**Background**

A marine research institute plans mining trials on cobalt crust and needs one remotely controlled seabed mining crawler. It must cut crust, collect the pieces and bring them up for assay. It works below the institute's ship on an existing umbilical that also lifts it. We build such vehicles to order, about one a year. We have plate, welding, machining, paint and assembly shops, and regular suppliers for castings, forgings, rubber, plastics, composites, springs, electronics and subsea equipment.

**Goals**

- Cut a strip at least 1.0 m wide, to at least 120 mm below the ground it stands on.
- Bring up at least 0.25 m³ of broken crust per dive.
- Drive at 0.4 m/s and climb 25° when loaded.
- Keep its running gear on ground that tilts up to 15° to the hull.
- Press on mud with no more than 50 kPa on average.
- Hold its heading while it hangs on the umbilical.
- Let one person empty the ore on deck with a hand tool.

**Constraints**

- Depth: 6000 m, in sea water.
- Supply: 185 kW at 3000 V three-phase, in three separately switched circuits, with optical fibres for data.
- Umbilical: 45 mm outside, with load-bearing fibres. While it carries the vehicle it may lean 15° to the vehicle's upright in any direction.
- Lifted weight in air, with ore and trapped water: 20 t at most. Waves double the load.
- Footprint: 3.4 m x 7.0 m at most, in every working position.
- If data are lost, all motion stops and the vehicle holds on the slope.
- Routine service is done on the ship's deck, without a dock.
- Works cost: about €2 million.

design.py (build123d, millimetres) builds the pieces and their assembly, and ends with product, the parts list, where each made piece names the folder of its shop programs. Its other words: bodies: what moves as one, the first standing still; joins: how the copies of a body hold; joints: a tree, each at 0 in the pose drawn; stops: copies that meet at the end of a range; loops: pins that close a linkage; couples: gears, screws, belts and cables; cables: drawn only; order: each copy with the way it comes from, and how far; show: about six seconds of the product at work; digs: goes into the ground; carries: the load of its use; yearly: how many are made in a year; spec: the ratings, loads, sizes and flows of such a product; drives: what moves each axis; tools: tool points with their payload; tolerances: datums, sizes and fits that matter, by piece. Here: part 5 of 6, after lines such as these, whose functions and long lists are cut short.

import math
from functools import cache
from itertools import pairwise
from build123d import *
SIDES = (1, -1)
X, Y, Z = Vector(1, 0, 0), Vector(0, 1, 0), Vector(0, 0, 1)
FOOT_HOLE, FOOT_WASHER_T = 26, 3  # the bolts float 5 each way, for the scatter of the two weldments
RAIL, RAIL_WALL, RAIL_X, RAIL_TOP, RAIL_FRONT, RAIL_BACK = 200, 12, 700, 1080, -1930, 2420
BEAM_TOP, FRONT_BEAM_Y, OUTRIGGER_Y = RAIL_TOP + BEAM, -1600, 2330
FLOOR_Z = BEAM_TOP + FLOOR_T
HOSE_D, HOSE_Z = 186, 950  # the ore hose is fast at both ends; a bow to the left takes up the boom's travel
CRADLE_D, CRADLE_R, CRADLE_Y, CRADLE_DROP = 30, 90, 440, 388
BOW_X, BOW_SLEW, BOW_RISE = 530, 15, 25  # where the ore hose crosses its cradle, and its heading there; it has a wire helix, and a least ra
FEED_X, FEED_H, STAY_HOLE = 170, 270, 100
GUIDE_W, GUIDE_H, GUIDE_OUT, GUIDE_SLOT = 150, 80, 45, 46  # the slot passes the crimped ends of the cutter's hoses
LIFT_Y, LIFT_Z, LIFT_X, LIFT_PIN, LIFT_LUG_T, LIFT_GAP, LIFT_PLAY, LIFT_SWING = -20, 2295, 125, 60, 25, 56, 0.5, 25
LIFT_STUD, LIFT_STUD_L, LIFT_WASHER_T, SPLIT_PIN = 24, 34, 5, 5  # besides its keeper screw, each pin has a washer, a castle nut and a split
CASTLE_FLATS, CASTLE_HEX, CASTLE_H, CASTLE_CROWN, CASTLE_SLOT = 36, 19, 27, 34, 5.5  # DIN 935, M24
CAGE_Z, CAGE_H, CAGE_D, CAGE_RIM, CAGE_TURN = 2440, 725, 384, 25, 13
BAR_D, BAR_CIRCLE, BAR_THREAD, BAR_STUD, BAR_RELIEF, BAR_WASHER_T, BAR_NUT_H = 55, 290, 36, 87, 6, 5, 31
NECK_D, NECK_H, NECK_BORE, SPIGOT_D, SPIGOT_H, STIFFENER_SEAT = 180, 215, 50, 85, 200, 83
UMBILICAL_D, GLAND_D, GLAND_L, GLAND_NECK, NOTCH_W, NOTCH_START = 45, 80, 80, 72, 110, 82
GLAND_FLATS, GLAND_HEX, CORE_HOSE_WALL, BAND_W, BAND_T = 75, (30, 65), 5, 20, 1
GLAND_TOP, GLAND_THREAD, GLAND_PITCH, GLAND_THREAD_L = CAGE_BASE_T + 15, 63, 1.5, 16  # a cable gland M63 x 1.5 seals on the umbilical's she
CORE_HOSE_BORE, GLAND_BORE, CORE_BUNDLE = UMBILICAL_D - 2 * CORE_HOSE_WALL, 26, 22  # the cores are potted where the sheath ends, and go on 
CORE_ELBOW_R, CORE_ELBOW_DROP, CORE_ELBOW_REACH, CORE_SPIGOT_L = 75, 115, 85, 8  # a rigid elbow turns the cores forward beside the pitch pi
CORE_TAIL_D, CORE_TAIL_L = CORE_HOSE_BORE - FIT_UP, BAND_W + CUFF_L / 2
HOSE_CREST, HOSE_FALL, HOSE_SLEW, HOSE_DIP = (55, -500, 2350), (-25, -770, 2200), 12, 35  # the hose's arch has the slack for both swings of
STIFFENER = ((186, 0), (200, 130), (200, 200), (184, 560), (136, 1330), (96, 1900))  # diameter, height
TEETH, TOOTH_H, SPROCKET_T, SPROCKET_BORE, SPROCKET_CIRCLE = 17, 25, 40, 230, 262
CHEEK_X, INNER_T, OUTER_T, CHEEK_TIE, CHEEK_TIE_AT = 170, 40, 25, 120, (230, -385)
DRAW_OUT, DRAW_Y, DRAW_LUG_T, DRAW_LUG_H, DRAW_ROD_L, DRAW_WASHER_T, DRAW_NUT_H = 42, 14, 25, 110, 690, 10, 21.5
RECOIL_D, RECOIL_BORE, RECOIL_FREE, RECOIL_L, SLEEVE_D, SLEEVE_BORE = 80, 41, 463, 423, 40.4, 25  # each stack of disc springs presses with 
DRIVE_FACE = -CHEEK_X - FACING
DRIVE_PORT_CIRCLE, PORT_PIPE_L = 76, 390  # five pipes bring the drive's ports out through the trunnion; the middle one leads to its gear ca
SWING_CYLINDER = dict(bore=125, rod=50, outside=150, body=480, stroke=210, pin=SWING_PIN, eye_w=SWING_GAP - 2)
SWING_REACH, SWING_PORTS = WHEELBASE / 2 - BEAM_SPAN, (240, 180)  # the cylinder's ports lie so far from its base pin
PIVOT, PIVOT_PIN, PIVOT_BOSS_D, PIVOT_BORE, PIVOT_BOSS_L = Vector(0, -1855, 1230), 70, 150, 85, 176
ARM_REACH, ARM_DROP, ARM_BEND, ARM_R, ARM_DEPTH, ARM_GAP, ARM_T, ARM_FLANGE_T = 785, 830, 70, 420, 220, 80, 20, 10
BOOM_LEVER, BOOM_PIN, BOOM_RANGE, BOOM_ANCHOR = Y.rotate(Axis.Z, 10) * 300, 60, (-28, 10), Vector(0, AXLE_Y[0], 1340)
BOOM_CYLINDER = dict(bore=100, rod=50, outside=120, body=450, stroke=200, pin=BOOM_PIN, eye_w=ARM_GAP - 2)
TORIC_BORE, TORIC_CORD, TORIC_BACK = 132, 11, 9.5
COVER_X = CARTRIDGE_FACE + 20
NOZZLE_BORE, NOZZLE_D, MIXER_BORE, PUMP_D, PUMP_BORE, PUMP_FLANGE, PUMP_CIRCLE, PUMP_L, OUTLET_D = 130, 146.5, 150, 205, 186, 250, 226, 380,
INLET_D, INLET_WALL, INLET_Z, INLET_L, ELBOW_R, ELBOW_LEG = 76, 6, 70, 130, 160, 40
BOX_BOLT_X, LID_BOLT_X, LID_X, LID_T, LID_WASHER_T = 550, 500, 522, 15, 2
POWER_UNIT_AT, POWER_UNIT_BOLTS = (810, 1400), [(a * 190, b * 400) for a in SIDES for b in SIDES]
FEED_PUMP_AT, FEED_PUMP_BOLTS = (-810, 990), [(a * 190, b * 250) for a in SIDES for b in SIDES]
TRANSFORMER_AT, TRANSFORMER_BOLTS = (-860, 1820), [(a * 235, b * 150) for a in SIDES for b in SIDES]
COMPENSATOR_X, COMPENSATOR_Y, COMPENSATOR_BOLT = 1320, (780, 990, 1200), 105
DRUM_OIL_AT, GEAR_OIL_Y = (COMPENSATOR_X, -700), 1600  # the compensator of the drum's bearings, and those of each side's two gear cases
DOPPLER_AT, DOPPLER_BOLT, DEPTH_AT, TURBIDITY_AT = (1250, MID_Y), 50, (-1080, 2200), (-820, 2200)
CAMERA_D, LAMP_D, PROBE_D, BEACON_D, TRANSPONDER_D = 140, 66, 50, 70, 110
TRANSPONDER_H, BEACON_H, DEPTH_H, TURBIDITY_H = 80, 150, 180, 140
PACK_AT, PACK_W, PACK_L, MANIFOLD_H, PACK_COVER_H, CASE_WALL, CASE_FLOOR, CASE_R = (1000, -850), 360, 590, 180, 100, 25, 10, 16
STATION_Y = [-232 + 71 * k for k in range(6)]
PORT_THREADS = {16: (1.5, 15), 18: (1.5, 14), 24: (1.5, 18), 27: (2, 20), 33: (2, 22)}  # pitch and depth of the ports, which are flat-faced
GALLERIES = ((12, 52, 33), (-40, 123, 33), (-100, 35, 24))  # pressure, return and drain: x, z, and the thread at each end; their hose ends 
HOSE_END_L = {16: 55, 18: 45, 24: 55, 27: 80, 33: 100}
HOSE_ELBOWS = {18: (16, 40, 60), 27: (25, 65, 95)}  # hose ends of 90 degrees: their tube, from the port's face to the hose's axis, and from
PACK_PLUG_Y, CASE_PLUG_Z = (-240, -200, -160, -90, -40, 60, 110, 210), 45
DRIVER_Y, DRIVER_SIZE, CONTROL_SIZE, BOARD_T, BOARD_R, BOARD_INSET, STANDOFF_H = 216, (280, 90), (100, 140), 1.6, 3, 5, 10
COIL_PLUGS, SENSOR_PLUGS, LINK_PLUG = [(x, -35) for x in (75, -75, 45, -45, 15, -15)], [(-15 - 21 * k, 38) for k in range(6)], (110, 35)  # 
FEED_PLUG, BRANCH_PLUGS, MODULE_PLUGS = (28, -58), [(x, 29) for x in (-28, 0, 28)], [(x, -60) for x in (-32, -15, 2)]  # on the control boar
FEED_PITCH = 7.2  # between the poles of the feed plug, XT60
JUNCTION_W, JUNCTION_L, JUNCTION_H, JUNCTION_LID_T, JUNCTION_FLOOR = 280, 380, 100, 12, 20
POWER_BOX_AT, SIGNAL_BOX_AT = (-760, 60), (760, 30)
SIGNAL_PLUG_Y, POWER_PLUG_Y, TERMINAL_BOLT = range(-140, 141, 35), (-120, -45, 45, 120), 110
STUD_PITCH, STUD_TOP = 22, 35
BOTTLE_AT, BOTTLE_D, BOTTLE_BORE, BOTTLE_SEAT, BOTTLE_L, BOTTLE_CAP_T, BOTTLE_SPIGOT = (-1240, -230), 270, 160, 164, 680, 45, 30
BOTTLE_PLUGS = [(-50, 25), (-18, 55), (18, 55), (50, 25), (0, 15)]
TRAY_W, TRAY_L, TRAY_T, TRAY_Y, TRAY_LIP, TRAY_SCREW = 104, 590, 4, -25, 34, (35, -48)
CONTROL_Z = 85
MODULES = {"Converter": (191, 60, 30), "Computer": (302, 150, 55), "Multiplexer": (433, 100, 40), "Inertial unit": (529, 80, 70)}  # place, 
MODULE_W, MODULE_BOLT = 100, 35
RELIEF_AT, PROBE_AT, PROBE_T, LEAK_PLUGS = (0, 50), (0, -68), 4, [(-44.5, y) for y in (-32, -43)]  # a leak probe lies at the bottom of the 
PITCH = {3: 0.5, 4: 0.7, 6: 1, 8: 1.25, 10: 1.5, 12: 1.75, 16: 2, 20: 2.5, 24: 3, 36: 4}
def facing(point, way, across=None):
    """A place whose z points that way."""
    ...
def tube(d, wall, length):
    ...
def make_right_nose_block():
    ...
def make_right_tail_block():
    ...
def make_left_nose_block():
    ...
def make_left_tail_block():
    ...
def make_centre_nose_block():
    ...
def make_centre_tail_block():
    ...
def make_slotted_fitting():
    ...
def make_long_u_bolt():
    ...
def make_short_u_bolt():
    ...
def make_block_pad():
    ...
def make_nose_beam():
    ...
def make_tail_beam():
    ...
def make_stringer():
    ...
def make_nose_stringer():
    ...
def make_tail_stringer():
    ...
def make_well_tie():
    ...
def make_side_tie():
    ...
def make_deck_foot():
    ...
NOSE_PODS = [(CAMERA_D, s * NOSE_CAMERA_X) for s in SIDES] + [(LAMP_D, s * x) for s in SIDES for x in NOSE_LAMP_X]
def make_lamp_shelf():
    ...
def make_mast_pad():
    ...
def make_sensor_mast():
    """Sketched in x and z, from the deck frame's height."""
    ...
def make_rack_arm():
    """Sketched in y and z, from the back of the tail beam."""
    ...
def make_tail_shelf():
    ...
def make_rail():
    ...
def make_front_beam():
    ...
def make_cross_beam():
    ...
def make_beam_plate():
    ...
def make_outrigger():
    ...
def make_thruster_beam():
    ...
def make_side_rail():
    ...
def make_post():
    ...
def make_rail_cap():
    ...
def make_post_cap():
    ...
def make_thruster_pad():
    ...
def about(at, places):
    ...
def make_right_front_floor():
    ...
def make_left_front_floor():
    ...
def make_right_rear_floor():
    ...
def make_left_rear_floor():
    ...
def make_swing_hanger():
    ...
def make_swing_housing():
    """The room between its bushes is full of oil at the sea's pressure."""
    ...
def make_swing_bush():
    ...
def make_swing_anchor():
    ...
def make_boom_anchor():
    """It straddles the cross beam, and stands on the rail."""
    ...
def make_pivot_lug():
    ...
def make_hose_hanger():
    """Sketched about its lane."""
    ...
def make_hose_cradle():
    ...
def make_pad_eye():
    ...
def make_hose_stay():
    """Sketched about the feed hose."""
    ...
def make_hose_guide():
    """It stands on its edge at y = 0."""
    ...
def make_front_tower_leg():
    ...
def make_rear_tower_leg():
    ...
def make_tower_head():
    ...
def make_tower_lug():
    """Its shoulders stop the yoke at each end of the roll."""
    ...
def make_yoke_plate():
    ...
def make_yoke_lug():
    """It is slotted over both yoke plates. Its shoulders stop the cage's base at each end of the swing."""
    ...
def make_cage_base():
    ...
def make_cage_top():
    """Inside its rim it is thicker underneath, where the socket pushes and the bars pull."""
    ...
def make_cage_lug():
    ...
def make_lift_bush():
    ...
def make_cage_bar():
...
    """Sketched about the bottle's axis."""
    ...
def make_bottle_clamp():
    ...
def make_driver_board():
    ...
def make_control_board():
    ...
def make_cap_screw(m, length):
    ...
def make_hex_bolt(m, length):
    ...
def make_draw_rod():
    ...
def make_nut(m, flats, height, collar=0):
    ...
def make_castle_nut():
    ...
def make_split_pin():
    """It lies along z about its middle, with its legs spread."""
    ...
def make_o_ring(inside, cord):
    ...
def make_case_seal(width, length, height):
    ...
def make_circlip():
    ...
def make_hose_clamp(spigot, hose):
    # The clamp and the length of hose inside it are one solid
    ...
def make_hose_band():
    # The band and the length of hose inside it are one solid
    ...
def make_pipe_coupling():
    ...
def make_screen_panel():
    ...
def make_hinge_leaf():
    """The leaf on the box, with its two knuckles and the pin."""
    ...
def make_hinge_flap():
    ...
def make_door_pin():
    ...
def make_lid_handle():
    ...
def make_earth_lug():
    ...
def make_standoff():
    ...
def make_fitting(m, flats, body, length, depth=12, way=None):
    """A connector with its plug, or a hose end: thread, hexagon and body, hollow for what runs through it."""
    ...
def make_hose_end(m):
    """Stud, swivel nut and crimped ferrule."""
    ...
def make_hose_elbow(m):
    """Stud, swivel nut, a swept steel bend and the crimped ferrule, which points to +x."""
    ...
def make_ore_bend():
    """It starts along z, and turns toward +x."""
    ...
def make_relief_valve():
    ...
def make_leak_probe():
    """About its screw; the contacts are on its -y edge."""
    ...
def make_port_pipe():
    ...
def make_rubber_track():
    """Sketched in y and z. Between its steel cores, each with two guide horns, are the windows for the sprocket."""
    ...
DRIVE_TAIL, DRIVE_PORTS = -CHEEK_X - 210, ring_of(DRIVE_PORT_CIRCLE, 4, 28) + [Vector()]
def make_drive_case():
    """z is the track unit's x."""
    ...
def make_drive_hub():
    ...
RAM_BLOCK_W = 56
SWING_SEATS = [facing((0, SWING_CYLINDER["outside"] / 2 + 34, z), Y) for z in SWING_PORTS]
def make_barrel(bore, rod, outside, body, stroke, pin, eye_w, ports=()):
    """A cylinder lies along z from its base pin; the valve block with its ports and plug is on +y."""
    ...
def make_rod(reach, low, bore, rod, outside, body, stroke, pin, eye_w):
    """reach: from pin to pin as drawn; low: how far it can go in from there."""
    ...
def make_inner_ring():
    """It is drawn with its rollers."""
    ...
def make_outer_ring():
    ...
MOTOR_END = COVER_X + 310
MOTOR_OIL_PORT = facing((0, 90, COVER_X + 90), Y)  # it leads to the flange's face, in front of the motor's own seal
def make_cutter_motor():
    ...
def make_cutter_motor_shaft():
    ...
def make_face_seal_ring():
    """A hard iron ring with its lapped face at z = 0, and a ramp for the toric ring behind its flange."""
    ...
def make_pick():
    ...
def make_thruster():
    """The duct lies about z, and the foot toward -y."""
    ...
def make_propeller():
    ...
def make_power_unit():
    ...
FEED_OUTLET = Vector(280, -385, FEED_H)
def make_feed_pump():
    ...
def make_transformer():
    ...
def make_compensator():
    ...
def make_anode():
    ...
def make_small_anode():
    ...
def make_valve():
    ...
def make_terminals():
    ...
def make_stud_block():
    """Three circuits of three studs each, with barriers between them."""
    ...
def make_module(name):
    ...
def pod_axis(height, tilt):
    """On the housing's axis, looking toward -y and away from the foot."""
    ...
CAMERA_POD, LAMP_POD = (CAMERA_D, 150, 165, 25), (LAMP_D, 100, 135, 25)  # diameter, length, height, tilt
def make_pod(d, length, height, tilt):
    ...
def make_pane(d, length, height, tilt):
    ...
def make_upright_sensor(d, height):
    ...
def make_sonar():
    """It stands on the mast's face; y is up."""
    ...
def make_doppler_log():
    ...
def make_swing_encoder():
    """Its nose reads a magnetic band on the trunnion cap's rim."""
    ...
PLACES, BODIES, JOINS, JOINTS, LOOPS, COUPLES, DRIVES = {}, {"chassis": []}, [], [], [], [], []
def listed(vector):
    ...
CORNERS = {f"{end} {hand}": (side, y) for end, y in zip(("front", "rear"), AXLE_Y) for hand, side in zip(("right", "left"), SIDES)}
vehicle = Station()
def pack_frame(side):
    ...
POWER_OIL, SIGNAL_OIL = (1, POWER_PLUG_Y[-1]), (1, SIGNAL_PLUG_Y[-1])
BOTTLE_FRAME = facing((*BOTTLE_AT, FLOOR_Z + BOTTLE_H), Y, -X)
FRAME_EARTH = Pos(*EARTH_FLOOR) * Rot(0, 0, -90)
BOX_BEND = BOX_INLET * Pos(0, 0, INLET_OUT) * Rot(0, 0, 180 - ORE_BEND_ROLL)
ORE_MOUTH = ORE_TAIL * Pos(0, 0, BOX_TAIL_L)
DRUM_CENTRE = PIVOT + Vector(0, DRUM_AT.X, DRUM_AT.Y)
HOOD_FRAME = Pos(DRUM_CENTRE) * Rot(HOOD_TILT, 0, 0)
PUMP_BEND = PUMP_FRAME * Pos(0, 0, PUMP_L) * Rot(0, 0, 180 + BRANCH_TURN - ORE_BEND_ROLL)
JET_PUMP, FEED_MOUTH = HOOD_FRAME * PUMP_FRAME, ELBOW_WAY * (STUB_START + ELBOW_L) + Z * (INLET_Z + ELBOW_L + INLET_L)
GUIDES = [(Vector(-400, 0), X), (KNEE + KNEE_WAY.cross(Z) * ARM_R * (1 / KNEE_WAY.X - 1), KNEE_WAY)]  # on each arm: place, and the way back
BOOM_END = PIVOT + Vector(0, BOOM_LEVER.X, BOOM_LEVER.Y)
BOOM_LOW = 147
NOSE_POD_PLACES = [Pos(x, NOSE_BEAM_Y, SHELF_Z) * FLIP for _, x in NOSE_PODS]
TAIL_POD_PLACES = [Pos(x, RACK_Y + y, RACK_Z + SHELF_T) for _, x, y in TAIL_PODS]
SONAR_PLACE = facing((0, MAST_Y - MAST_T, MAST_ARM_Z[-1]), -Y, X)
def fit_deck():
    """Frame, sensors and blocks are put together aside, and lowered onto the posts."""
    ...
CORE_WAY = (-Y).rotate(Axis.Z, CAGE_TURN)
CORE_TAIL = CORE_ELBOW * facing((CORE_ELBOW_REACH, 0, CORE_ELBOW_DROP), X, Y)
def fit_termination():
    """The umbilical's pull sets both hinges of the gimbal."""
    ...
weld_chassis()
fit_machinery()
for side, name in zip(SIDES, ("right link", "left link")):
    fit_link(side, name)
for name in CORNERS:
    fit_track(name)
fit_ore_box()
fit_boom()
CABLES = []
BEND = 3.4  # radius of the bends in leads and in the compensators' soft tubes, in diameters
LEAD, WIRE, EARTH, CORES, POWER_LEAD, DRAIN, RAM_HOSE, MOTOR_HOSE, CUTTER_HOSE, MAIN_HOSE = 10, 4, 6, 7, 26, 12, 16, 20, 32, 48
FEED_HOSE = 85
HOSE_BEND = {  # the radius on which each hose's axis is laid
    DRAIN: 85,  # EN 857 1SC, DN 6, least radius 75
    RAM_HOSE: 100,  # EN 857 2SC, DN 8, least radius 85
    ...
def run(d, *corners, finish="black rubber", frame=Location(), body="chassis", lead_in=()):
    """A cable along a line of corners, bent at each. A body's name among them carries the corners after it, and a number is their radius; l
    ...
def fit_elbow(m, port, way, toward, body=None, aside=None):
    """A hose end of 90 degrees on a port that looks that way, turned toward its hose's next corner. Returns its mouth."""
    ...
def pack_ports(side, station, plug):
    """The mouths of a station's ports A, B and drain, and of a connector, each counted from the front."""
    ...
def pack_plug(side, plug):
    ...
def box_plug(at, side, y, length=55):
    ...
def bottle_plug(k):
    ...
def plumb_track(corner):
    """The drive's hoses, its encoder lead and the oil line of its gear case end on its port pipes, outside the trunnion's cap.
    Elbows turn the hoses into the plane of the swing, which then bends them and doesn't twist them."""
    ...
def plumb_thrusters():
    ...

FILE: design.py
def plumb_boom():
    """One valve feeds both cylinders. The cutter's hoses leave their valve by elbows, pass the end of the pivot's pin, where the lift hardly changes their length,
    and follow the right arm; an oil line follows each arm to its bearing."""
    way = (BOOM_END - BOOM_ANCHOR).normalized()
    up, level, side = way.cross(X), FLOOR_Z + 345, RAM_BLOCK_W / 2
    block = lambda s, along, out=0, across=0: BOOM_ANCHOR + X * (s * RAIL_X + across) + way * along + up * (BOOM_CYLINDER["outside"] / 2 + 34 + out)
    *ports, _, plug = pack_ports(-1, 0, 0)
    for port, d, x, along, out, across in zip([*ports, plug], (RAM_HOSE, RAM_HOSE, LEAD), (660, 630, 722), (175, 245, 210), (180, 190, 130), (0, 18, -20)):
        above = block(-1, along, out, across)
        run(d, port, (-x, port.Y, port.Z), (-x, port.Y - 140, above.Z - 50 * (d > LEAD)), "left boom barrel", above, block(-1, along, 0, across))
    for along in (185, 235):
        run(RAM_HOSE, "left boom barrel", block(-1, along, -18, side), block(-1, along, -18, 300), block(0, along, -18) - Z * 60,
            "right boom barrel", block(1, along, -18, -300), block(1, along, -18, -side))
    (first, along), (second, down) = GUIDES
    lead = ARM_R * math.tan(math.radians(ARM_BEND / 4))

    def down_the_arm(s, shift):
        arm = lambda at, way: PIVOT + Vector(s * (RAIL_X + ARM_GAP / 2 + ARM_T + GUIDE_OUT), at.X, at.Y) + Vector(0, -way.Y, way.X) * shift
        return [HOSE_BEND[CUTTER_HOSE], PIVOT + Vector(s * 900, 55 - shift / 3, 30 + shift), "boom", arm(first + along * 100, along), arm(second + down * (lead + shift * lead / ARM_R), down),
                arm(second - down * (100 + shift / 3), down)]

    motor = DRUM_CENTRE + X * (MOTOR_END - 38) + Z * 120
    face = PACK_AT[0] - PACK_W / 2
    for port, d, x, shift in zip(pack_ports(1, 0, 0), (CUTTER_HOSE, CUTTER_HOSE, DRAIN, LEAD), (face - HOSE_ELBOWS[27][1],) * 2 + (555, 705), (-2, -38, 23, 37)):
        if d == CUTTER_HOSE:
            crest = Vector(x, -1330 - shift / 3, 1585 + 1.4 * shift)
            start = [fit_elbow(27, Vector(face, port.Y, port.Z), -X, crest, aside=-X * 400), crest]
        else:
            start = [port, (x, port.Y, port.Z), (x, port.Y - 60, level + 20 + shift)]
        run(d, *start, (880, -1560 - shift / 3, 1495 + shift), *down_the_arm(1, shift), motor + Vector(0, -shift, 180 + shift / 4), motor - Y * shift)
    top = Vector(*DRUM_OIL_AT, FLOOR_Z + 420)
    mouth = DRUM_CENTRE + Vector(MOTOR_OIL_PORT.position.Z, 0, MOTOR_OIL_PORT.position.Y + HOSE_END_L[16])
    run(LEAD, top - Y * 7, top + Vector(0, -7, 45), (1200, -1060, top.Z + 45), (953, -1300, level + 53), (905, -1580, 1530), *down_the_arm(1, 50), mouth + Z * 200, mouth, finish="clear")
    mouth = DRUM_CENTRE + Vector(-COVER_X - COVER_FLANGE_T - HOSE_END_L[16], 0, COVER_PORT[1])
    run(LEAD, top + Y * 7, top + Vector(0, 7, 45), (1150, -800, top.Z + 45), (700, -1010, top.Z - 10), (-900, -1010, top.Z - 10), (-900, -1400, level), *down_the_arm(-1, 0),
        BEND * LEAD, mouth + Vector(-60, 0, 130), mouth - X * 60, mouth, finish="clear")

def plumb_water():
    """The ore hose hangs in a single bow from tail to tail, over its cradle; the boom draws the bow flatter as it lifts. The feed hose slides in its stay."""
    pump, box = ((place * ORE_MOUTH).z_axis for place in (HOOD_FRAME * PUMP_BEND, BOX_BEND))
    heading = Y.rotate(Axis.Z, -BOW_SLEW).rotate(Axis.X, BOW_RISE)
    cradle = Vector(-BOW_X, CRADLE_Y, RAIL_TOP - RAIL - CRADLE_DROP) + Z.rotate(Axis.X, BOW_RISE) * (CRADLE_D + HOSE_D) / 2
    stations = [("hood", pump.position, pump.direction), ("chassis", cradle, heading), ("chassis", box.position, -box.direction)]
    CABLES.append({"d": HOSE_D, "finish": "black rubber", "through": [[body, listed(point), listed(way)] for body, point, way in stations]})
    inlet, outlet, way = (JET_PUMP * Pos(FEED_MOUTH)).position, Vector(*FEED_PUMP_AT, FLOOR_Z) + FEED_OUTLET, JET_PUMP.z_axis.direction
    run(FEED_HOSE, (FEED_X, -1040, 900), (FEED_X, -900, outlet.Z), (FEED_X, outlet.Y, outlet.Z), outlet, lead_in=[("hood", inlet, way)])


def plumb_supply():
    """The right pack's hoses run straight back to the power unit's port block. The left pack's pressure and return hoses reach its inner side in one sweep, behind the tower."""
    x, y = POWER_UNIT_AT
    face, level = y - 1020, FLOOR_Z + 341
    for (port, z, m), d, shift, across in zip(GALLERIES, (MAIN_HOSE, MAIN_HOSE, MOTOR_HOSE), (0, 52, 88), (face + 110, face + 55, -233)):
        start = Vector(PACK_AT[0] + port, PACK_AT[1] + PACK_L / 2 + HOSE_END_L[m], FLOOR_Z + z)
        run(d, start, (start.X, -300, start.Z), (x + 95 - shift, 30 if d == MAIN_HOSE else -160, FLOOR_Z + 200), (x + 95 - shift, face, FLOOR_Z + 200))
        if d == MAIN_HOSE:
            rest = [(-start.X, -345, start.Z), (-start.X, across, level), (x - 125, across, level)]
        else:
            rest = [(-start.X, -350, start.Z), (-700, across, level - 16), (x + 28, across, level - 16), (x + 28, face, level - 16)]
        run(d, (-start.X, start.Y, start.Z), *rest)
    oil = {1: [pack_plug(1, 7), box_plug(SIGNAL_BOX_AT, *SIGNAL_OIL), Vector(x, y - 110, FLOOR_Z + 460)],
           -1: [pack_plug(-1, 7), box_plug(POWER_BOX_AT, *POWER_OIL), Vector(*TRANSFORMER_AT, FLOOR_Z + 440)]}
    for s, ends in oil.items():
        for k, (start, end) in enumerate(zip(COMPENSATOR_Y, ends)):
            level, foot = FLOOR_Z + 500 + 14 * k, end + X * (0 if k == 2 else -s * 45 if k == 0 or s < 0 else 45)
            run(LEAD, (s * COMPENSATOR_X, start, FLOOR_Z + 420), (s * COMPENSATOR_X, start, level), (foot.X, start, level), (foot.X, foot.Y, level), *[foot] * (k < 2), end, finish="clear")


def wire_power():
    """The umbilical ends in the gland, and its cores go on through the elbow and an oil-filled hose. Of the hose's three bands the first clamps it on the elbow's tail; the two on its arch ride with it."""
    gland = box_plug(POWER_BOX_AT, 1, POWER_PLUG_Y[1], 70)
    plumb = lambda z: Vector(0, LIFT_Y, CAGE_Z + z)
    run(UMBILICAL_D, plumb(CAGE_H + NECK_H + STIFFENER[-1][1] + 300), plumb(0), body="termination")
    knee, start = plumb(-GLAND_HEX[1] - CORE_ELBOW_DROP), (CORE_TAIL * Pos(0, 0, CORE_TAIL_L)).position
    run(CORE_BUNDLE, plumb(0), knee, start, body="termination", finish="orange rubber")
    fall, way = Vector(HOSE_FALL), (-Y).rotate(Axis.X, HOSE_DIP).rotate(Axis.Z, -HOSE_SLEW)
    bands, turn = [("yoke", Vector(HOSE_CREST), (-Y).rotate(Axis.Z, -HOSE_SLEW)), ("chassis", fall, way)], fall + way * 260
    run(UMBILICAL_D, fall, turn, (-130, turn.Y, 1440), (-130, gland.Y, 1440), gland + X * 110, gland, lead_in=[("termination", start, CORE_WAY), bands[0]])
    for body, at, along in bands:
        vehicle.step([vehicle.copy("Hose band", facing(at - along * BAND_W / 2, along), body)], -Y, 400, Z * 600)
    box = Pos(*POWER_BOX_AT, FLOOR_Z)
    inside, wall, frame = ((place * Pos(24, 0, 4)).position for place in (*EARTH_SEATS, FRAME_EARTH))
    mouth = Vector(JUNCTION_W / 2 - 12, POWER_PLUG_Y[1], CASE_PLUG_Z)
    run(EARTH, mouth - Z * 9, mouth - Vector(15, 0, 9), (inside.X, inside.Y + 20, inside.Z), inside, frame=box, finish="green rubber")
    run(WIRE - 1, mouth + Vector(0, -6, 9), (105, mouth.Y - 6, 54), (60, POWER_PLUG_Y[0], 68), (-60, POWER_PLUG_Y[0], 68), (-100, POWER_PLUG_Y[0], CASE_PLUG_Z), (-mouth.X, POWER_PLUG_Y[0], CASE_PLUG_Z),
        frame=box, finish="yellow rubber")
    for k, y in enumerate(POWER_PLUG_Y[1:], -1):  # each circuit's three cores are drawn as one
        start, way = mouth + Vector(0, 8 * k, 2 + 6 * (k == 0)), Vector(20, 3 * STUD_PITCH * k, JUNCTION_FLOOR + STUD_TOP - 7)
        run(CORES, start, start - X * (40 - 14 * k), (88 + 14 * k - 22, way.Y, way.Z), way, frame=box, finish="orange rubber")
        run(CORES, (-mouth.X, y, mouth.Z), (-95, y, mouth.Z), (-50, way.Y, way.Z), way - X * 40, frame=box, finish="orange rubber")
    run(EARTH, wall, (wall.X, wall.Y, 25), (frame.X, frame.Y - 40, frame.Z), frame, frame=box, finish="green rubber")
    hpu = Vector(POWER_UNIT_AT[0] - 110, POWER_UNIT_AT[1] + 600, FLOOR_Z + 250)
    ends = ([(-1055, 1520, FLOOR_Z + 435), (440, 1520, FLOOR_Z + 435), (440, hpu.Y, FLOOR_Z + 435), (440, hpu.Y, hpu.Z), hpu],
            [(-1055, 1300, FLOOR_Z + 395), (-980, 1480, FLOOR_Z + 395), (-980, TRANSFORMER_AT[1] - 210, FLOOR_Z + 395)],
            [(-1055, FEED_PUMP_AT[1] + 380, FLOOR_Z + 350), (FEED_PUMP_AT[0] - 60, FEED_PUMP_AT[1] + 380, FLOOR_Z + 350)])
    for y, rest in zip(POWER_PLUG_Y[1:], ends):
        plug = box_plug(POWER_BOX_AT, -1, y, 65)
        run(POWER_LEAD, plug, (-1055, plug.Y, plug.Z), (-1055, plug.Y, rest[0][2]), *rest, finish="orange rubber")
    plug, start = bottle_plug(3), Vector(TRANSFORMER_AT[0] - 140, TRANSFORMER_AT[1] - 210, FLOOR_Z + 300)
    run(14, start, (start.X, 1530, start.Z), (-1090, 1440, start.Z + 30), (-1090, 520, start.Z + 30), (plug.X, 400, start.Z + 30), (plug.X, plug.Y - 55, start.Z + 30), plug - Y * 55, plug)
    plug, start = bottle_plug(4), box_plug(POWER_BOX_AT, -1, POWER_PLUG_Y[0])
    run(LEAD, start, start - X * 95, (start.X - 95, plug.Y + 20, start.Z + 25), (plug.X, plug.Y - 60, start.Z + 25), plug - Y * 60, plug, finish="yellow rubber")
    for k, end in enumerate((pack_plug(-1, 6), pack_plug(1, 6), box_plug(SIGNAL_BOX_AT, -1, SIGNAL_PLUG_Y[0]))):
        plug, level, foot = bottle_plug(k), FLOOR_Z + 400 + 14 * k, end - X * math.copysign(45 + 20 * (k < 2), end.X)
        run(LEAD, plug, plug - Y * 45, (plug.X, plug.Y - 45, level), (-560, -140 + 14 * k, level), *[(500, -140 + 14 * k, level)] * (k == 1), (foot.X, foot.Y if k < 2 else -140 + 14 * k, level), foot, end)


def pod_tail(place, pod):
    """A point behind a camera's or lamp's connector, and the connector's end."""
    _, length, height, tilt = pod
    return [(place * pod_axis(height, tilt) * Pos(0, 0, -length / 2 - back)).position for back in (90, 25)]


def wire_sensors():
    pods = {CAMERA_D: CAMERA_POD, LAMP_D: LAMP_POD}
    sonar = (SONAR_PLACE * Pos(0, -130, 85)).position
    ends = [pod_tail(place, pods[d]) for (d, _), place in zip(NOSE_PODS, NOSE_POD_PLACES)] + [[Vector(0, -1830, sonar.Z - 70), sonar - Z * 70, sonar]]
    for k, (y, end) in enumerate(zip([y for y in SIGNAL_PLUG_Y[1:] if y], ends)):
        plug, level, turn = box_plug(SIGNAL_BOX_AT, -1, y), FLOOR_Z + 445 + 13 * k, -1620 - 14 * k
        run(LEAD, plug, plug - X * 40, (plug.X - 40, plug.Y, level), (plug.X - 40, turn, level), (end[0].X, turn, level), *end, finish="blue rubber" if end is ends[-1] else "black rubber")
    camera, lamp, transponder, beacon = TAIL_POD_PLACES
    nub, side = transponder.position + Vector(0, 0.425 * TRANSPONDER_D, TRANSPONDER_H / 3), beacon.position + Vector(-0.425 * BEACON_D, 0, BEACON_H - 35)
    ends = [[*pod_tail(camera, CAMERA_POD)], [*pod_tail(lamp, LAMP_POD)], [nub + Y * 70, nub], [side + Vector(-125, 130, -260), side + Vector(-125, 0, -130), side - X * 125, side]]
    ends += [[Vector(*at, FLOOR_Z + height + 12)] for at, height in ((DEPTH_AT, DEPTH_H), (TURBIDITY_AT, TURBIDITY_H))]
    for k, (y, end) in enumerate(zip(SIGNAL_PLUG_Y[1:7][::-1], ends)):
        plug, low, high, turn = box_plug(SIGNAL_BOX_AT, 1, y), FLOOR_Z + 370 + 13 * k, FLOOR_Z + 485 + 13 * k, 1790 + 14 * k
        x, bend = plug.X + 70, (end[0].X, turn, end[0].Z - 60) if end[0].Z > high else (end[0].X, end[0].Y, high)
        run(LEAD, plug, (x, plug.Y, plug.Z), (x, plug.Y, low), (x, 1480, low), (x, 1640, high), (x, turn, high), (end[0].X, turn, high), bend, *end, finish="blue rubber" if k == 3 else "black rubber")
    plug = box_plug(SIGNAL_BOX_AT, 1, SIGNAL_PLUG_Y[0])
    run(LEAD, plug, plug + X * 45, (plug.X + 45, plug.Y, BEAM_TOP - 70), (plug.X + 45, DOPPLER_AT[1], BEAM_TOP - 70), (DOPPLER_AT[0] - 75, DOPPLER_AT[1], BEAM_TOP - 70))
    plug, (x, y) = box_plug(SIGNAL_BOX_AT, 1, SIGNAL_PLUG_Y[7]), POWER_UNIT_AT
    run(LEAD, plug, plug + X * 95, (plug.X + 95, plug.Y, FLOOR_Z + 340), (plug.X + 95, y - 860, FLOOR_Z + 340), (x + 125, y - 860, FLOOR_Z + 340))


def wire_cases():
    """Inside the valve packs, the signal box and the bottle."""
    board, plug_z = STANDOFF_H + BOARD_T, PACK_COVER_H - CASE_PLUG_Z
    for side in SIDES:
        frame = pack_frame(side) * Pos(0, 0, MANIFOLD_H)
        for y, (a, b) in zip(STATION_Y, COIL_PLUGS):
            run(WIRE, (0, y, 72), (0, y, 87), (a, DRIVER_Y + b, 87), (a, DRIVER_Y + b, board), frame=frame)
        *sensors, link, _ = PACK_PLUG_Y[::side]
        for y, (a, b) in zip(sorted(sensors) + [link], SENSOR_PLUGS + [LINK_PLUG]):
            x, z = 38 - PACK_W / 2, 81 if y == link else 76
            run(WIRE - 1, (12 - PACK_W / 2, y, plug_z), (x, y, plug_z), (x, y, z), (-x - 20, y + 20, z), (a, DRIVER_Y + b, z), (a, DRIVER_Y + b, board), frame=frame)
    for _, side, y in SIGNAL_PLUGS:
        if (side, y) != SIGNAL_OIL:
            run(WIRE, *[(side * x, y * share, CASE_PLUG_Z) for x, share in ((JUNCTION_W / 2 - 12, 1), (100, 1), (48, 0.6), (30, 0.6))], frame=Pos(*SIGNAL_BOX_AT, FLOOR_Z))
    frame, deck = BOTTLE_FRAME * Pos(0, 0, BOTTLE_SPIGOT), TRAY_Y + STANDOFF_H + BOARD_T
    on_board = lambda plug: Vector(plug[0], deck, CONTROL_Z - plug[1])
    on_module = lambda name, x: Vector(x, TRAY_Y + MODULES[name][2], MODULES[name][0])
    supply = on_module("Converter", 38)
    ends = [on_board(plug) for plug in BRANCH_PLUGS] + [supply, on_module("Multiplexer", 22)]
    for (x, y), end in zip(BOTTLE_PLUGS, ends):
        for side in SIDES if end is supply else (0,):
            run(WIRE, (x, y, -BOTTLE_SPIGOT - BOTTLE_CAP_T + 12), (x, y, 8), *[(end.X, 52, 60)] * (end.Z > 100), (end.X, 52 if end.Z > 100 else y, end.Z), end,
                frame=frame * Pos(side * WIRE / 2, 0))
    (x, y), video = BOTTLE_PLUGS[2], on_module("Multiplexer", -24)
    run(WIRE - 1, (x, y + 4, 1), (x, y + 4, 20), (video.X, 70, 90), (video.X, 70, video.Z), video, frame=frame)
    leads = [(on_module("Converter", pole[0]), on_board(pole), 25) for pole in about(FEED_PLUG, [(s * FEED_PITCH / 2, 0) for s in SIDES])]
    leads += [(on_module("Computer", 30), on_module("Multiplexer", 30), 48), (on_module("Computer", 15), on_module("Inertial unit", 15), 62)]
    leads += [(on_board(plug), on_module(name, plug[0]), height) for plug, name, height in zip(MODULE_PLUGS, ("Computer", "Multiplexer", "Inertial unit"), (46, 56, 62))]
    for start, end, height in leads:
        run(WIRE, start, (start.X, height, start.Z), (end.X, height, end.Z), end, frame=frame)
    for plug, z, way in zip(LEAK_PLUGS, (PROBE_T, TRAY_L - PROBE_T), SIDES):
        end, start = on_board(plug), Vector(-6, PROBE_AT[1], z)
        run(WIRE / 2, start, start + Z * way * 18, (-62, -35, z + way * 30), (-62, -20, end.Z), (-62, 8, end.Z), (end.X, 8, end.Z), end, frame=frame)


for name in CORNERS:
    plumb_track(name)
for lay in (plumb_thrusters, plumb_boom, plumb_water, plumb_supply):
    lay()
fit_deck()
fit_termination()
for lay in (wire_power, wire_sensors, wire_cases):
    lay()


def copies(piece, shape):
    return [place * shape for place in PLACES[piece]]


if __name__ == "__main__":
    assembly = Compound(children=[
        *copies("Right nose block", make_right_nose_block()),  # Right nose block
        *copies("Left nose block", make_left_nose_block()),  # Left nose block
        *copies("Right tail block", make_right_tail_block()),  # Right tail block
        *copies("Left tail block", make_left_tail_block()),  # Left tail block
        *copies("Centre nose block", make_centre_nose_block()),  # Centre nose block
        *copies("Centre tail block", make_centre_tail_block()),  # Centre tail block
        *copies("Bend stiffener", make_bend_stiffener()),  # Bend stiffener
        *copies("Front beam", make_front_beam()),  # Front beam
        *copies("Rail", make_rail()),  # Rail
        *copies("Cross beam", make_cross_beam()),  # Cross beam
        *copies("Beam plate", make_beam_plate()),  # Beam plate
        *copies("Outrigger", make_outrigger()),  # Outrigger
        *copies("Side rail", make_side_rail()),  # Side rail
        *copies("Thruster beam", make_thruster_beam()),  # Thruster beam
        *copies("Thruster pad", make_thruster_pad()),  # Thruster pad
        *copies("Rail cap", make_rail_cap()),  # Rail cap
        *copies("Post", make_post()),  # Post
        *copies("Post cap", make_post_cap()),  # Post cap
        *copies("Right front floor", make_right_front_floor()),  # Right front floor
        *copies("Left front floor", make_left_front_floor()),  # Left front floor
        *copies("Right rear floor", make_right_rear_floor()),  # Right rear floor
        *copies("Left rear floor", make_left_rear_floor()),  # Left rear floor
        *copies("Swing housing", make_swing_housing()),  # Swing housing
        *copies("Swing hanger", make_swing_hanger()),  # Swing hanger
        *copies("Swing anchor", make_swing_anchor()),  # Swing anchor
        *copies("Boom anchor", make_boom_anchor()),  # Boom anchor
        *copies("Pivot lug", make_pivot_lug()),  # Pivot lug
        *copies("Hose hanger", make_hose_hanger()),  # Hose hanger
        *copies("Hose cradle", make_hose_cradle()),  # Hose cradle
        *copies("Hose stay", make_hose_stay()),  # Hose stay
        *copies("Hose guide", make_hose_guide()),  # Hose guide
        *copies("Front tower leg", make_front_tower_leg()),  # Front tower leg
        *copies("Rear tower leg", make_rear_tower_leg()),  # Rear tower leg
        *copies("Tower head", make_tower_head()),  # Tower head
        *copies("Tower lug", make_tower_lug()),  # Tower lug
        *copies("Yoke plate", make_yoke_plate()),  # Yoke plate
        *copies("Yoke lug", make_yoke_lug()),  # Yoke lug
        *copies("Pad eye", make_pad_eye()),  # Pad eye
        *copies("Nose beam", make_nose_beam()),  # Nose beam
        *copies("Tail beam", make_tail_beam()),  # Tail beam
        *copies("Stringer", make_stringer()),  # Stringer
        *copies("Nose stringer", make_nose_stringer()),  # Nose stringer
        *copies("Tail stringer", make_tail_stringer()),  # Tail stringer
        *copies("Well tie", make_well_tie()),  # Well tie
        *copies("Side tie", make_side_tie()),  # Side tie
        *copies("Deck foot", make_deck_foot()),  # Deck foot
        *copies("Lamp shelf", make_lamp_shelf()),  # Lamp shelf
        *copies("Mast pad", make_mast_pad()),  # Mast pad
        *copies("Rack arm", make_rack_arm()),  # Rack arm
        *copies("Tail shelf", make_tail_shelf()),  # Tail shelf
        *copies("Boom cheek", make_boom_cheek()),  # Boom cheek
        *copies("Upper flange", make_upper_flange()),  # Upper flange
        *copies("Lower flange", make_lower_flange()),  # Lower flange
        *copies("Boom tube", make_boom_tube()),  # Boom tube
        *copies("Pivot boss", make_pivot_boss()),  # Pivot boss
        *copies("Drum boss", make_drum_boss()),  # Drum boss
        *copies("Inner cheek", make_inner_cheek()),  # Inner cheek
        *copies("Outer cheek", make_outer_cheek()),  # Outer cheek
        *copies("Cheek tie", make_cheek_tie()),  # Cheek tie
        *copies("Draw lug", make_draw_lug()),  # Draw lug
        *copies("Recoil stop", make_recoil_stop()),  # Recoil stop
        *copies("Recoil sleeve", make_recoil_sleeve()),  # Recoil sleeve
        *copies("Swing lever", make_swing_lever()),  # Swing lever
        *copies("Road wheel", make_road_wheel()),  # Road wheel
        *copies("Idler hub", make_idler_hub()),  # Idler hub
        *copies("Idler web", make_idler_web()),  # Idler web
        *copies("Idler tyre", make_idler_tyre()),  # Idler tyre
        *copies("Drum shell", make_drum_shell()),  # Drum shell
        *copies("Drum end", make_drum_end()),  # Drum end
        *copies("Sprocket", make_sprocket()),  # Sprocket
        *copies("Slotted fitting", make_slotted_fitting()),  # Slotted fitting
        *copies("Long U-bolt", make_long_u_bolt()),  # Long U-bolt
        *copies("Short U-bolt", make_short_u_bolt()),  # Short U-bolt
        *copies("Sensor mast", make_sensor_mast()),  # Sensor mast
        *copies("Cage base", make_cage_base()),  # Cage base
        *copies("Cage top", make_cage_top()),  # Cage top
        *copies("Cage lug", make_cage_lug()),  # Cage lug
        *copies("Cage bar", make_cage_bar()),  # Cage bar
        *copies("Cage cover", make_cage_cover()),  # Cage cover
        *copies("Neck", make_neck()),  # Neck
        *copies("Neck rib", make_neck_rib()),  # Neck rib
        *copies("Potting socket", make_potting_socket()),  # Potting socket
        *copies("Gland", make_gland()),  # Gland
        *copies("Core elbow", make_core_elbow()),  # Core elbow
        *copies("Core hose tail", make_core_hose_tail()),  # Core hose tail
        *copies("Trunnion", make_trunnion()),  # Trunnion
        *copies("Trunnion cap", make_trunnion_cap()),  # Trunnion cap
        *copies("Wheel axle", make_wheel_axle()),  # Wheel axle
        *copies("Axle washer", make_axle_washer()),  # Axle washer
        *copies("Thrust washer", make_thrust_washer()),  # Thrust washer
        *copies("Tension axle", make_tension_axle()),  # Tension axle
        *copies("Swing pin", make_swing_pin()),  # Swing pin
        *copies("Boom pin", make_boom_pin()),  # Boom pin
        *copies("Pivot pin", make_pivot_pin()),  # Pivot pin
        *copies("Lift pin", make_lift_pin()),  # Lift pin
        *copies("Link pin", make_link_pin()),  # Link pin
        *copies("Stub shaft", make_stub_shaft()),  # Stub shaft
        *copies("Stub plug", make_stub_plug()),  # Stub plug
        *copies("Locating ring", make_locating_ring()),  # Locating ring
        *copies("Seal collar", make_seal_collar()),  # Seal collar
        *copies("Pivot shim", make_pivot_shim()),  # Pivot shim
        *copies("Seal shim", make_seal_shim()),  # Seal shim
        *copies("Hood shim", make_hood_shim()),  # Hood shim
        *copies("Bearing cartridge", make_bearing_cartridge()),  # Bearing cartridge
        *copies("Bearing cover", make_bearing_cover()),  # Bearing cover
        *copies("Hood side", make_hood_side()),  # Hood side
        *copies("Hood cheek", make_hood_cheek()),  # Hood cheek
        *copies("Hood lug", make_hood_lug()),  # Hood lug
        *copies("Hood tube", make_hood_tube()),  # Hood tube
        *copies("Hood link", make_hood_link()),  # Hood link
        *copies("Link anchor", make_link_anchor()),  # Link anchor
        *copies("Cowl", make_cowl()),  # Cowl
        *copies("Funnel roof", make_funnel_roof()),  # Funnel roof
        *copies("Funnel floor", make_funnel_floor()),  # Funnel floor
        *copies("Funnel wall", make_funnel_wall()),  # Funnel wall
        *copies("Jet bar", make_jet_bar()),  # Jet bar
        *copies("Jet pipe", make_jet_pipe()),  # Jet pipe
        *copies("Scraper", make_scraper()),  # Scraper
        *copies("Mouth bar", make_mouth_bar()),  # Mouth bar
        *copies("Mouth rod", make_mouth_rod()),  # Mouth rod
        *copies("Jet nozzle", make_jet_nozzle()),  # Jet nozzle
        *copies("Jet pump body", make_jet_pump_body()),  # Jet pump body
        *copies("Pump inlet", make_pump_inlet()),  # Pump inlet
        *copies("Pump branch", make_pump_branch()),  # Pump branch
        *copies("Pump elbow", make_pump_elbow()),  # Pump elbow
        *copies("Hopper half", make_hopper_half()),  # Hopper half
        *copies("Box front", make_box_front()),  # Box front
        *copies("Box screen", make_box_screen()),  # Box screen
        *copies("Box hatch", make_box_hatch()),  # Box hatch
        *copies("Door frame", make_door_frame()),  # Door frame
        *copies("Box inlet", make_box_inlet()),  # Box inlet
        *copies("Box hose tail", make_box_hose_tail()),  # Box hose tail
        *copies("Box chute", make_box_chute()),  # Box chute
        *copies("Box baffle", make_box_baffle()),  # Box baffle
        *copies("Door staple", make_door_staple()),  # Door staple
        *copies("Diffuser duct", make_diffuser_duct()),  # Diffuser duct
        *copies("Diffuser roof", make_diffuser_roof()),  # Diffuser roof
        *copies("Diffuser vane", make_diffuser_vane()),  # Diffuser vane
        *copies("Bottle clamp", make_bottle_clamp()),  # Bottle clamp
        *copies("Swing bush", make_swing_bush()),  # Swing bush
        *copies("Wheel bush", make_wheel_bush()),  # Wheel bush
        *copies("Pivot bush", make_pivot_bush()),  # Pivot bush
        *copies("Lift bush", make_lift_bush()),  # Lift bush
        *copies("Hood bush", make_hood_bush()),  # Hood bush
        *copies("Link bush", make_link_bush()),  # Link bush
        *copies("Manifold", make_manifold()),  # Manifold
        *copies("Pack cover", make_pack_cover()),  # Pack cover
        *copies("Power box", make_power_box()),  # Power box
        *copies("Signal box", make_signal_box()),  # Signal box
        *copies("Junction lid", make_junction_lid()),  # Junction lid
        *copies("Bottle tube", make_bottle_tube()),  # Bottle tube
        *copies("Connector cap", make_connector_cap()),  # Connector cap
        *copies("Blind cap", make_blind_cap()),  # Blind cap
        *copies("Tray", make_tray()),  # Tray
        *copies("Tray guide", make_tray_guide()),  # Tray guide
        *copies("Heat shoe", make_heat_shoe()),  # Heat shoe
        *copies("Bottle saddle", make_bottle_saddle()),  # Bottle saddle
        *copies("Box lid", make_box_lid()),  # Box lid
        *copies("Block pad", make_block_pad()),  # Block pad

        *copies("Driver board", make_driver_board()),  # Driver board
        *copies("Control board", make_control_board()),  # Control board
        *copies("Screw M3x6", make_cap_screw(3, 6)),  # Screw M3x6
        *copies("Screw M4x12", make_cap_screw(4, 12)),  # Screw M4x12
        *copies("Screw M4x20", make_cap_screw(4, 20)),  # Screw M4x20
        *copies("Screw M6x12", make_cap_screw(6, 12)),  # Screw M6x12
        *copies("Screw M6x16", make_cap_screw(6, 16)),  # Screw M6x16
        *copies("Screw M6x50", make_cap_screw(6, 50)),  # Screw M6x50
        *copies("Screw M8x25", make_cap_screw(8, 25)),  # Screw M8x25
        *copies("Screw M10x35", make_cap_screw(10, 35)),  # Screw M10x35
        *copies("Screw M10x60", make_cap_screw(10, 60)),  # Screw M10x60
        *copies("Screw M10x120", make_cap_screw(10, 120)),  # Screw M10x120
        *copies("Screw M12x25", make_cap_screw(12, 25)),  # Screw M12x25
        *copies("Screw M12x35", make_cap_screw(12, 35)),  # Screw M12x35
        *copies("Screw M12x40", make_cap_screw(12, 40)),  # Screw M12x40
        *copies("Screw M16x65", make_cap_screw(16, 65)),  # Screw M16x65
        *copies("Screw M16x80", make_cap_screw(16, 80)),  # Screw M16x80
        *copies("Screw M20x50", make_cap_screw(20, 50)),  # Screw M20x50
        *copies("Bolt M8x16", make_hex_bolt(8, 16)),  # Bolt M8x16
        *copies("Bolt M8x25", make_hex_bolt(8, 25)),  # Bolt M8x25
        *copies("Bolt M8x30", make_hex_bolt(8, 30)),  # Bolt M8x30
        *copies("Bolt M10x20", make_hex_bolt(10, 20)),  # Bolt M10x20
        *copies("Bolt M12x25", make_hex_bolt(12, 25)),  # Bolt M12x25
        *copies("Bolt M12x30", make_hex_bolt(12, 30)),  # Bolt M12x30
        *copies("Bolt M12x35", make_hex_bolt(12, 35)),  # Bolt M12x35
        *copies("Bolt M16x35", make_hex_bolt(16, 35)),  # Bolt M16x35
        *copies("Bolt M16x40", make_hex_bolt(16, 40)),  # Bolt M16x40
        *copies("Bolt M16x45", make_hex_bolt(16, 45)),  # Bolt M16x45
        *copies("Draw rod", make_draw_rod()),  # Draw rod
        *copies("Recoil spring", tube(RECOIL_D, (RECOIL_D - RECOIL_BORE) / 2, RECOIL_L)),  # Recoil spring
        *copies("Lock nut M12", make_nut(12, 18, 10.8, 3.6)),  # Lock nut M12
        *copies("Nut M24", make_nut(24, 36, DRAW_NUT_H)),  # Nut M24
        *copies("Nut M36", make_nut(36, 55, BAR_NUT_H)),  # Nut M36
        *copies("Castle nut", make_castle_nut()),  # Castle nut
        *copies("Split pin", make_split_pin()),  # Split pin
        *copies("Lift washer", tube(72, 23, LIFT_WASHER_T)),  # Lift washer
        *copies("Washer M36", tube(66, 14.5, BAR_WASHER_T)),  # Washer M36
        *copies("Washer M24", tube(50, 12.5, DRAW_WASHER_T)),  # Washer M24
        *copies("Foot washer", tube(50, 16.5, FOOT_WASHER_T)),  # Foot washer
        *copies("Hose band", make_hose_band()),  # Hose band
        *copies("Lid washer", tube(24, 7.8, LID_WASHER_T)),  # Lid washer
        *copies("Standoff", make_standoff()),  # Standoff
        *copies("Swing seal", make_o_ring(199, 5)),  # Swing seal
        *copies("Cover seal", make_o_ring(173, 4)),  # Cover seal
        *copies("Bottle seal", make_o_ring(157, 4)),  # Bottle seal
        *copies("Pack seal", make_case_seal(PACK_W, PACK_L, PACK_COVER_H)),  # Pack seal
        *copies("Junction seal", make_case_seal(JUNCTION_W, JUNCTION_L, JUNCTION_H)),  # Junction seal
        *copies("Circlip", make_circlip()),  # Circlip
        *copies("Face seal ring", make_face_seal_ring()),  # Face seal ring
        *copies("Toric ring", make_o_ring(TORIC_BORE, TORIC_CORD)),  # Toric ring
        *copies("Bearing outer ring", make_outer_ring()),  # Bearing outer ring
        *copies("Bearing inner ring", make_inner_ring()),  # Bearing inner ring
        *copies("Rubber track", make_rubber_track()),  # Rubber track
        *copies("Travel drive", make_drive_case()),  # Travel drive
        *copies("Drive hub", make_drive_hub()),  # Drive hub
        *copies("Port pipe", make_port_pipe()),  # Port pipe
        *copies("Swing cylinder", make_barrel(**SWING_CYLINDER, ports=SWING_SEATS)),  # Swing cylinder
        *copies("Swing rod", make_rod(SWING_REACH, SWING_CYLINDER["stroke"] / 2, **SWING_CYLINDER)),  # Swing rod
        *copies("Boom cylinder", make_barrel(**BOOM_CYLINDER)),  # Boom cylinder
        *copies("Boom rod", make_rod((BOOM_END - BOOM_ANCHOR).length, BOOM_LOW, **BOOM_CYLINDER)),  # Boom rod
        *copies("Swing encoder", make_swing_encoder()),  # Swing encoder
        *copies("Cutter motor", make_cutter_motor()),  # Cutter motor
        *copies("Cutter motor shaft", make_cutter_motor_shaft()),  # Cutter motor shaft
        *copies("Pick", make_pick()),  # Pick
        *copies("Pick holder", make_pick_holder()),  # Pick holder
        *copies("Right gauge holder", make_pick_holder(1)),  # Right gauge holder
        *copies("Left gauge holder", make_pick_holder(-1)),  # Left gauge holder
        *copies("Thruster", make_thruster()),  # Thruster
        *copies("Propeller", make_propeller()),  # Propeller
        *copies("Power unit", make_power_unit()),  # Power unit
        *copies("Feed pump", make_feed_pump()),  # Feed pump
        *copies("Transformer", make_transformer()),  # Transformer
        *copies("Compensator", make_compensator()),  # Compensator
        *copies("Anode", make_anode()),  # Anode
        *copies("Small anode", make_small_anode()),  # Small anode
        *copies("Valve", make_valve()),  # Valve
        *copies("Terminal rail", make_terminals()),  # Terminal rail
        *copies("Power terminal block", make_stud_block()),  # Power terminal block
        *copies("Connector", make_fitting(16, 22, 19, 55)),  # Connector
        *copies("Power connector", make_fitting(24, 32, 30, 65)),  # Power connector
        *copies("Umbilical gland", make_fitting(36, 50, 48, 70, way=GLAND_BORE)),  # Umbilical gland
        *copies("Cable gland", make_fitting(GLAND_THREAD, 70, 66, 55, 14, UMBILICAL_D)),  # Cable gland
        *copies("Hose end M16", make_hose_end(16)),  # Hose end M16
        *copies("Hose end M18", make_hose_end(18)),  # Hose end M18
        *copies("Hose end M24", make_hose_end(24)),  # Hose end M24
        *copies("Hose end M27", make_hose_end(27)),  # Hose end M27
        *copies("Hose end M33", make_hose_end(33)),  # Hose end M33
        *copies("Hose elbow M18", make_hose_elbow(18)),  # Hose elbow M18
        *copies("Hose elbow M27", make_hose_elbow(27)),  # Hose elbow M27
        *copies("Ore bend", make_ore_bend()),  # Ore bend
        *copies("Port plug M16", make_fitting(16, 22, 0, 0)),  # Port plug M16
        *copies("Port plug M24", make_fitting(24, 30, 0, 0, 15)),  # Port plug M24
        *copies("Port plug M33", make_fitting(33, 41, 0, 0, 18)),  # Port plug M33
        *copies("Relief valve", make_relief_valve()),  # Relief valve
        *copies("Leak probe", make_leak_probe()),  # Leak probe
        *copies("Bleed plug", make_fitting(10, 14, 0, 0, 8)),  # Bleed plug
        *copies("Earth lug", make_earth_lug()),  # Earth lug
        *copies("Screen panel", make_screen_panel()),  # Screen panel
        *copies("Hinge leaf", make_hinge_leaf()),  # Hinge leaf
        *copies("Hinge flap", make_hinge_flap()),  # Hinge flap
        *copies("Door pin", make_door_pin()),  # Door pin
        *copies("Lid handle", make_lid_handle()),  # Lid handle
        *copies("Ore hose clamp", make_hose_clamp(OUTLET_D, HOSE_D)),  # Ore hose clamp
        *copies("Feed hose clamp", make_hose_clamp(INLET_D, FEED_HOSE)),  # Feed hose clamp
        *copies("Core hose clamp", make_hose_clamp(CORE_TAIL_D, UMBILICAL_D)),  # Core hose clamp
        *copies("Pipe coupling", make_pipe_coupling()),  # Pipe coupling
        *copies("Converter", make_module("Converter")),  # Converter
        *copies("Computer", make_module("Computer")),  # Computer
        *copies("Multiplexer", make_module("Multiplexer")),  # Multiplexer
        *copies("Inertial unit", make_module("Inertial unit")),  # Inertial unit
        *copies("Camera", make_pod(*CAMERA_POD)),  # Camera
        *copies("Camera port", make_pane(*CAMERA_POD)),  # Camera port
        *copies("Lamp", make_pod(*LAMP_POD)),  # Lamp
        *copies("Lamp window", make_pane(*LAMP_POD)),  # Lamp window
        *copies("Transponder", make_upright_sensor(TRANSPONDER_D, TRANSPONDER_H)),  # Transponder
        *copies("Beacon", make_upright_sensor(BEACON_D, BEACON_H)),  # Beacon
        *copies("Depth sensor", make_upright_sensor(PROBE_D, DEPTH_H)),  # Depth sensor
        *copies("Turbidity sensor", make_upright_sensor(PROBE_D, TURBIDITY_H)),  # Turbidity sensor
        *copies("Sonar", make_sonar()),  # Sonar
        *copies("Doppler log", make_doppler_log()),  # Doppler log
    ])

STEEL, STAINLESS, TI = "structural steel S355", "stainless steel 316", "titanium grade 2"
GREEN, YELLOW, FRAME_PAINT, GEAR_PAINT = "#25b552 paint", "#f0e68f paint", "#9aa1a6 paint", "#3a3e42 paint"


def made(material, finish, *names):
    return {name: {"folder": name.lower().replace(" ", "_").replace("-", "_"), "material": material, "finish": finish} for name in names}


def bought(name, material, finish=None, kg=None, threads=None):
    return {"bought": name, "material": material, "finish": finish or material, **({"grams": round(kg * 1000)} if kg else {}), **({"threads": threads} if threads else {})}


def thread(male, d, start, end, at=(0, 0), pitch=None):
    return {"male": male, "d": d, "pitch": pitch or PITCH[d], "from": listed(Vector(at) + Z * start), "to": listed(Vector(at) + Z * end)}


def fitting(name, d, depth=12, pitch=1.5, finish=None):
    return bought(name, STAINLESS, finish, threads=[thread(True, d, 0, -depth, pitch=pitch)])


def module(name, kg):
    return bought(name, "aluminium 6061-T6", "black anodised aluminium", kg, [thread(False, 4, 0, 9, (s * MODULE_BOLT, 0)) for s in SIDES])


TRAVEL_DRIVE = ("subsea hydraulic travel drive, piston motor 38 cc with planetary gearbox 45:1, spring-applied brake 7000 N m, counterbalance valve, speed encoder, face seals "
                "and a port that compensates its oil-filled gear case, 210 bar, 6000 m")
SWING_RAM = "hydraulic cylinder, bore 125, rod 50, stroke 210, 210 bar, with spherical plain bearings in its eyes and holding valves"
BOOM_RAM = "hydraulic cylinder, bore 100, rod 50, stroke 200, 210 bar, with spherical plain bearings in its eyes, holding valves and stroke encoder"
CUTTER_MOTOR = "low-speed hydraulic motor 940 cc, 2800 N m at 210 bar, with speed encoder, relief valves, shaft seal and spline 8 x 52 x 60"
THRUSTER = "ducted hydraulic thruster 380 mm, 3 kN, piston motor 50 cc, 210 bar, with speed encoder"
BEARING = "spherical roller bearing 22220, 100 x 180 x 46"
FACE_SEAL = "half of a mechanical face seal 127 x 141 x 29 for a housing of 152: iron ring and NBR toric ring"
CAMERA, LAMP = "subsea camera 24 V 10 W, 6000 m", "subsea LED lamp 24 V 40 W, 6000 m"

# Every screw is set with thread lock. Stainless steel is welded to S355 with 309L wire. The bushes of the wheels, boom, hood and gimbal run in sea water.
PIECES = {
    **made("foam", GREEN, "Right nose block", "Left nose block", "Right tail block", "Left tail block"),
    **made("foam", YELLOW, "Centre nose block", "Centre tail block"),
    **made("TPU", "#e0402a plastic", "Bend stiffener"),
    **made(STEEL, FRAME_PAINT, "Front beam", "Rail", "Cross beam", "Outrigger", "Side rail", "Thruster beam", "Thruster pad", "Rail cap", "Post", "Post cap",
           "Right front floor", "Left front floor", "Right rear floor", "Left rear floor", "Swing housing", "Swing hanger", "Swing anchor", "Boom anchor", "Pivot lug",
           "Hose hanger", "Hose cradle", "Hose stay", "Hose guide", "Front tower leg", "Rear tower leg", "Tower head", "Tower lug", "Yoke plate", "Yoke lug",
           "Pad eye", "Nose beam", "Tail beam", "Stringer", "Nose stringer",
           "Tail stringer", "Well tie", "Side tie", "Deck foot", "Lamp shelf", "Mast pad", "Rack arm", "Tail shelf", "Boom cheek", "Upper flange", "Lower flange",
           "Boom tube", "Pivot boss", "Drum boss", "Inner cheek", "Outer cheek", "Cheek tie", "Draw lug", "Swing lever"),
    **made(STEEL, GEAR_PAINT, "Road wheel", "Idler hub", "Idler web", "Idler tyre", "Drum shell", "Drum end"),
    **made("wear steel 450 HB", GEAR_PAINT, "Sprocket", "Scraper", "Mouth bar"),
    **made(STAINLESS, STAINLESS, "Wheel axle", "Tension axle"),
    **made(STAINLESS, STAINLESS, "Slotted fitting", "Long U-bolt", "Short U-bolt", "Sensor mast", "Cage base", "Cage top", "Cage lug", "Cage bar", "Cage cover", "Neck",
           "Neck rib", "Potting socket", "Gland", "Trunnion", "Trunnion cap", "Axle washer", "Boom pin", "Pivot pin",
           "Lift pin", "Stub shaft", "Stub plug", "Locating ring", "Seal collar", "Pivot shim", "Bearing cartridge", "Bearing cover", "Hood side", "Cowl", "Funnel roof", "Funnel floor",
           "Funnel wall", "Jet bar", "Mouth rod", "Jet pipe", "Jet nozzle", "Jet pump body", "Pump inlet", "Pump branch", "Hopper half", "Box front", "Box screen", "Box hatch",
           "Box inlet", "Box hose tail", "Box chute", "Box baffle", "Door staple", "Diffuser duct", "Diffuser roof", "Diffuser vane", "Bottle clamp"),
    **made("phosphor bronze", "phosphor bronze", "Swing bush", "Hood bush", "Pivot bush", "Lift bush"),
    **made("aluminium 6061-T6", "dark grey anodised aluminium", "Manifold", "Pack cover", "Power box", "Signal box", "Junction lid"),
    **made("titanium grade 2", "titanium", "Bottle tube", "Connector cap", "Blind cap"),
    **made("aluminium 5052-H32", "aluminium", "Tray"),
    **made("aluminium 6061-T6", "aluminium", "Heat shoe"),
    **made("acetal (POM)", "white plastic", "Tray guide"),
    **made("HDPE", "black plastic", "Bottle saddle"),
    **made("phenolic laminate", "dark grey plastic", "Box lid"),
    **made("rubber EPDM", "black rubber", "Block pad"),
    **made("FR4", "green plastic", "Driver board", "Control board"),
    **made("phenolic laminate", "brown plastic", "Wheel bush"),
    **made("phosphor bronze", "phosphor bronze", "Link bush"),
    **made(STEEL, FRAME_PAINT, "Recoil stop", "Hood link", "Link anchor", "Beam plate"),
    **made(STAINLESS, "chrome", "Recoil sleeve"),
    **made("duplex stainless steel 2205", STAINLESS, "Swing pin"),
    **made(STAINLESS, STAINLESS, "Thrust washer", "Seal shim", "Hood shim", "Hood cheek", "Hood lug", "Hood tube", "Link pin", "Pump elbow", "Door frame", "Core hose tail"),
    **made(STAINLESS, "black paint", "Core elbow"),
    **{name: bought(("ISO4762 " if name.startswith("Screw") else "ISO4017 ") + name.split()[1], STAINLESS) for name in PLACES if name.startswith(("Screw M", "Bolt M"))},
    "Draw rod": bought(f"threaded rod M24 x {DRAW_ROD_L}, DIN 976, A4-80", STAINLESS, threads=[thread(True, 24, 0, DRAW_ROD_L)]),
    "Recoil spring": bought(f"stack of 123 disc springs 80 x 41 x 3, DIN 2093 B, nested in threes, free length {RECOIL_FREE}", "stainless spring steel 301", STAINLESS, 10.8),
    "Lock nut M12": bought("ISO7040 M12", STAINLESS),
    "Nut M24": bought("hexagon nut M24, ISO 4032", STAINLESS, threads=[thread(False, 24, 0, DRAW_NUT_H)]),
    "Nut M36": bought("hexagon nut M36, ISO 4032", STAINLESS, threads=[thread(False, 36, 0, BAR_NUT_H)]),
    "Washer M36": bought("washer 37 x 66 x 5, ISO 7089", STAINLESS),
    "Washer M24": bought("heavy washer 25 x 50 x 10, DIN 7349", STAINLESS),
    "Lift washer": bought("wide washer 26 x 72 x 5, ISO 7093", STAINLESS),
    "Castle nut": bought("castle nut M24, DIN 935", STAINLESS, threads=[thread(False, LIFT_STUD, 0, CASTLE_H)]),
    "Split pin": {**bought("split pin 5 x 50, ISO 1234", STAINLESS), "set": True},
    "Foot washer": bought("wide washer 17 x 50 x 3, ISO 7093", STAINLESS),
    "Hose band": bought("band clamp 20 x 1 for hose 45", STAINLESS),
    "Circlip": bought("circlip 100 x 3, DIN 471", "spring steel", "blackened steel"),
    "Lid washer": bought("wide washer 8.4 x 24 x 2, ISO 7093", STAINLESS),
    "Standoff": bought("hexagon standoff M3 x 10, male and female", STAINLESS, threads=[thread(True, 3, 0, -5), thread(False, 3, STANDOFF_H, STANDOFF_H - 7)]),
    "Swing seal": bought("ORING 199x5", "rubber NBR", "black rubber"),
    "Port pipe": fitting(f"pipe 16 x 2.5 x {PORT_PIPE_L} with a stud M18 x 1.5, ISO 9974, and a coupling nut", 18),
    "Cover seal": bought("ORING 173x4", "rubber NBR", "black rubber"),
    "Bottle seal": bought("ORING 157x4", "rubber NBR", "black rubber"),
    "Pack seal": bought("O-ring 538 x 3, laid in its groove", "rubber NBR", "black rubber"),
    "Junction seal": bought("O-ring 354 x 3, laid in its groove", "rubber NBR", "black rubber"),
    "Face seal ring": bought(FACE_SEAL, "cast iron", "steel", 0.2),
    "Toric ring": bought(FACE_SEAL, "rubber NBR", "black rubber"),
    "Bearing outer ring": bought(BEARING, "bearing steel 100Cr6", "steel", 3),
    "Bearing inner ring": bought(BEARING, "bearing steel 100Cr6", "steel", 2),
    "Rubber track": bought("rubber track 450 x 86 x 48 with steel cores and cords", "rubber NR", "black rubber", 200),
    "Travel drive": bought(TRAVEL_DRIVE, "ductile iron", GEAR_PAINT, 58, [thread(False, 16, DRIVE_FACE, 28 - CHEEK_X, at) for at in DRIVE_AT]
                           + [thread(False, 18, DRIVE_TAIL, DRIVE_TAIL + 15, at, 1.5) for at in DRIVE_PORTS]),
    "Drive hub": bought(TRAVEL_DRIVE, "ductile iron", GEAR_PAINT, 42, [thread(False, 16, -SPROCKET_T / 2, -SPROCKET_T / 2 - 30, at) for at in SPROCKET_AT]),
    "Swing cylinder": bought(SWING_RAM, STAINLESS, GEAR_PAINT, 37,
                             [{**thread(False, 18, 0, 0, pitch=1.5), "from": listed(seat.position), "to": listed(seat.position - Y * PORT_THREADS[18][1])} for seat in SWING_SEATS]),
    "Swing rod": bought(SWING_RAM, STAINLESS, "chrome", 14),
    "Boom cylinder": bought(BOOM_RAM, STAINLESS, GEAR_PAINT, 27),
    "Boom rod": bought(BOOM_RAM, STAINLESS, "chrome", 11),
    "Swing encoder": bought("absolute magnetic angle encoder with its band, 24 V, 6000 m", STAINLESS, kg=0.9),
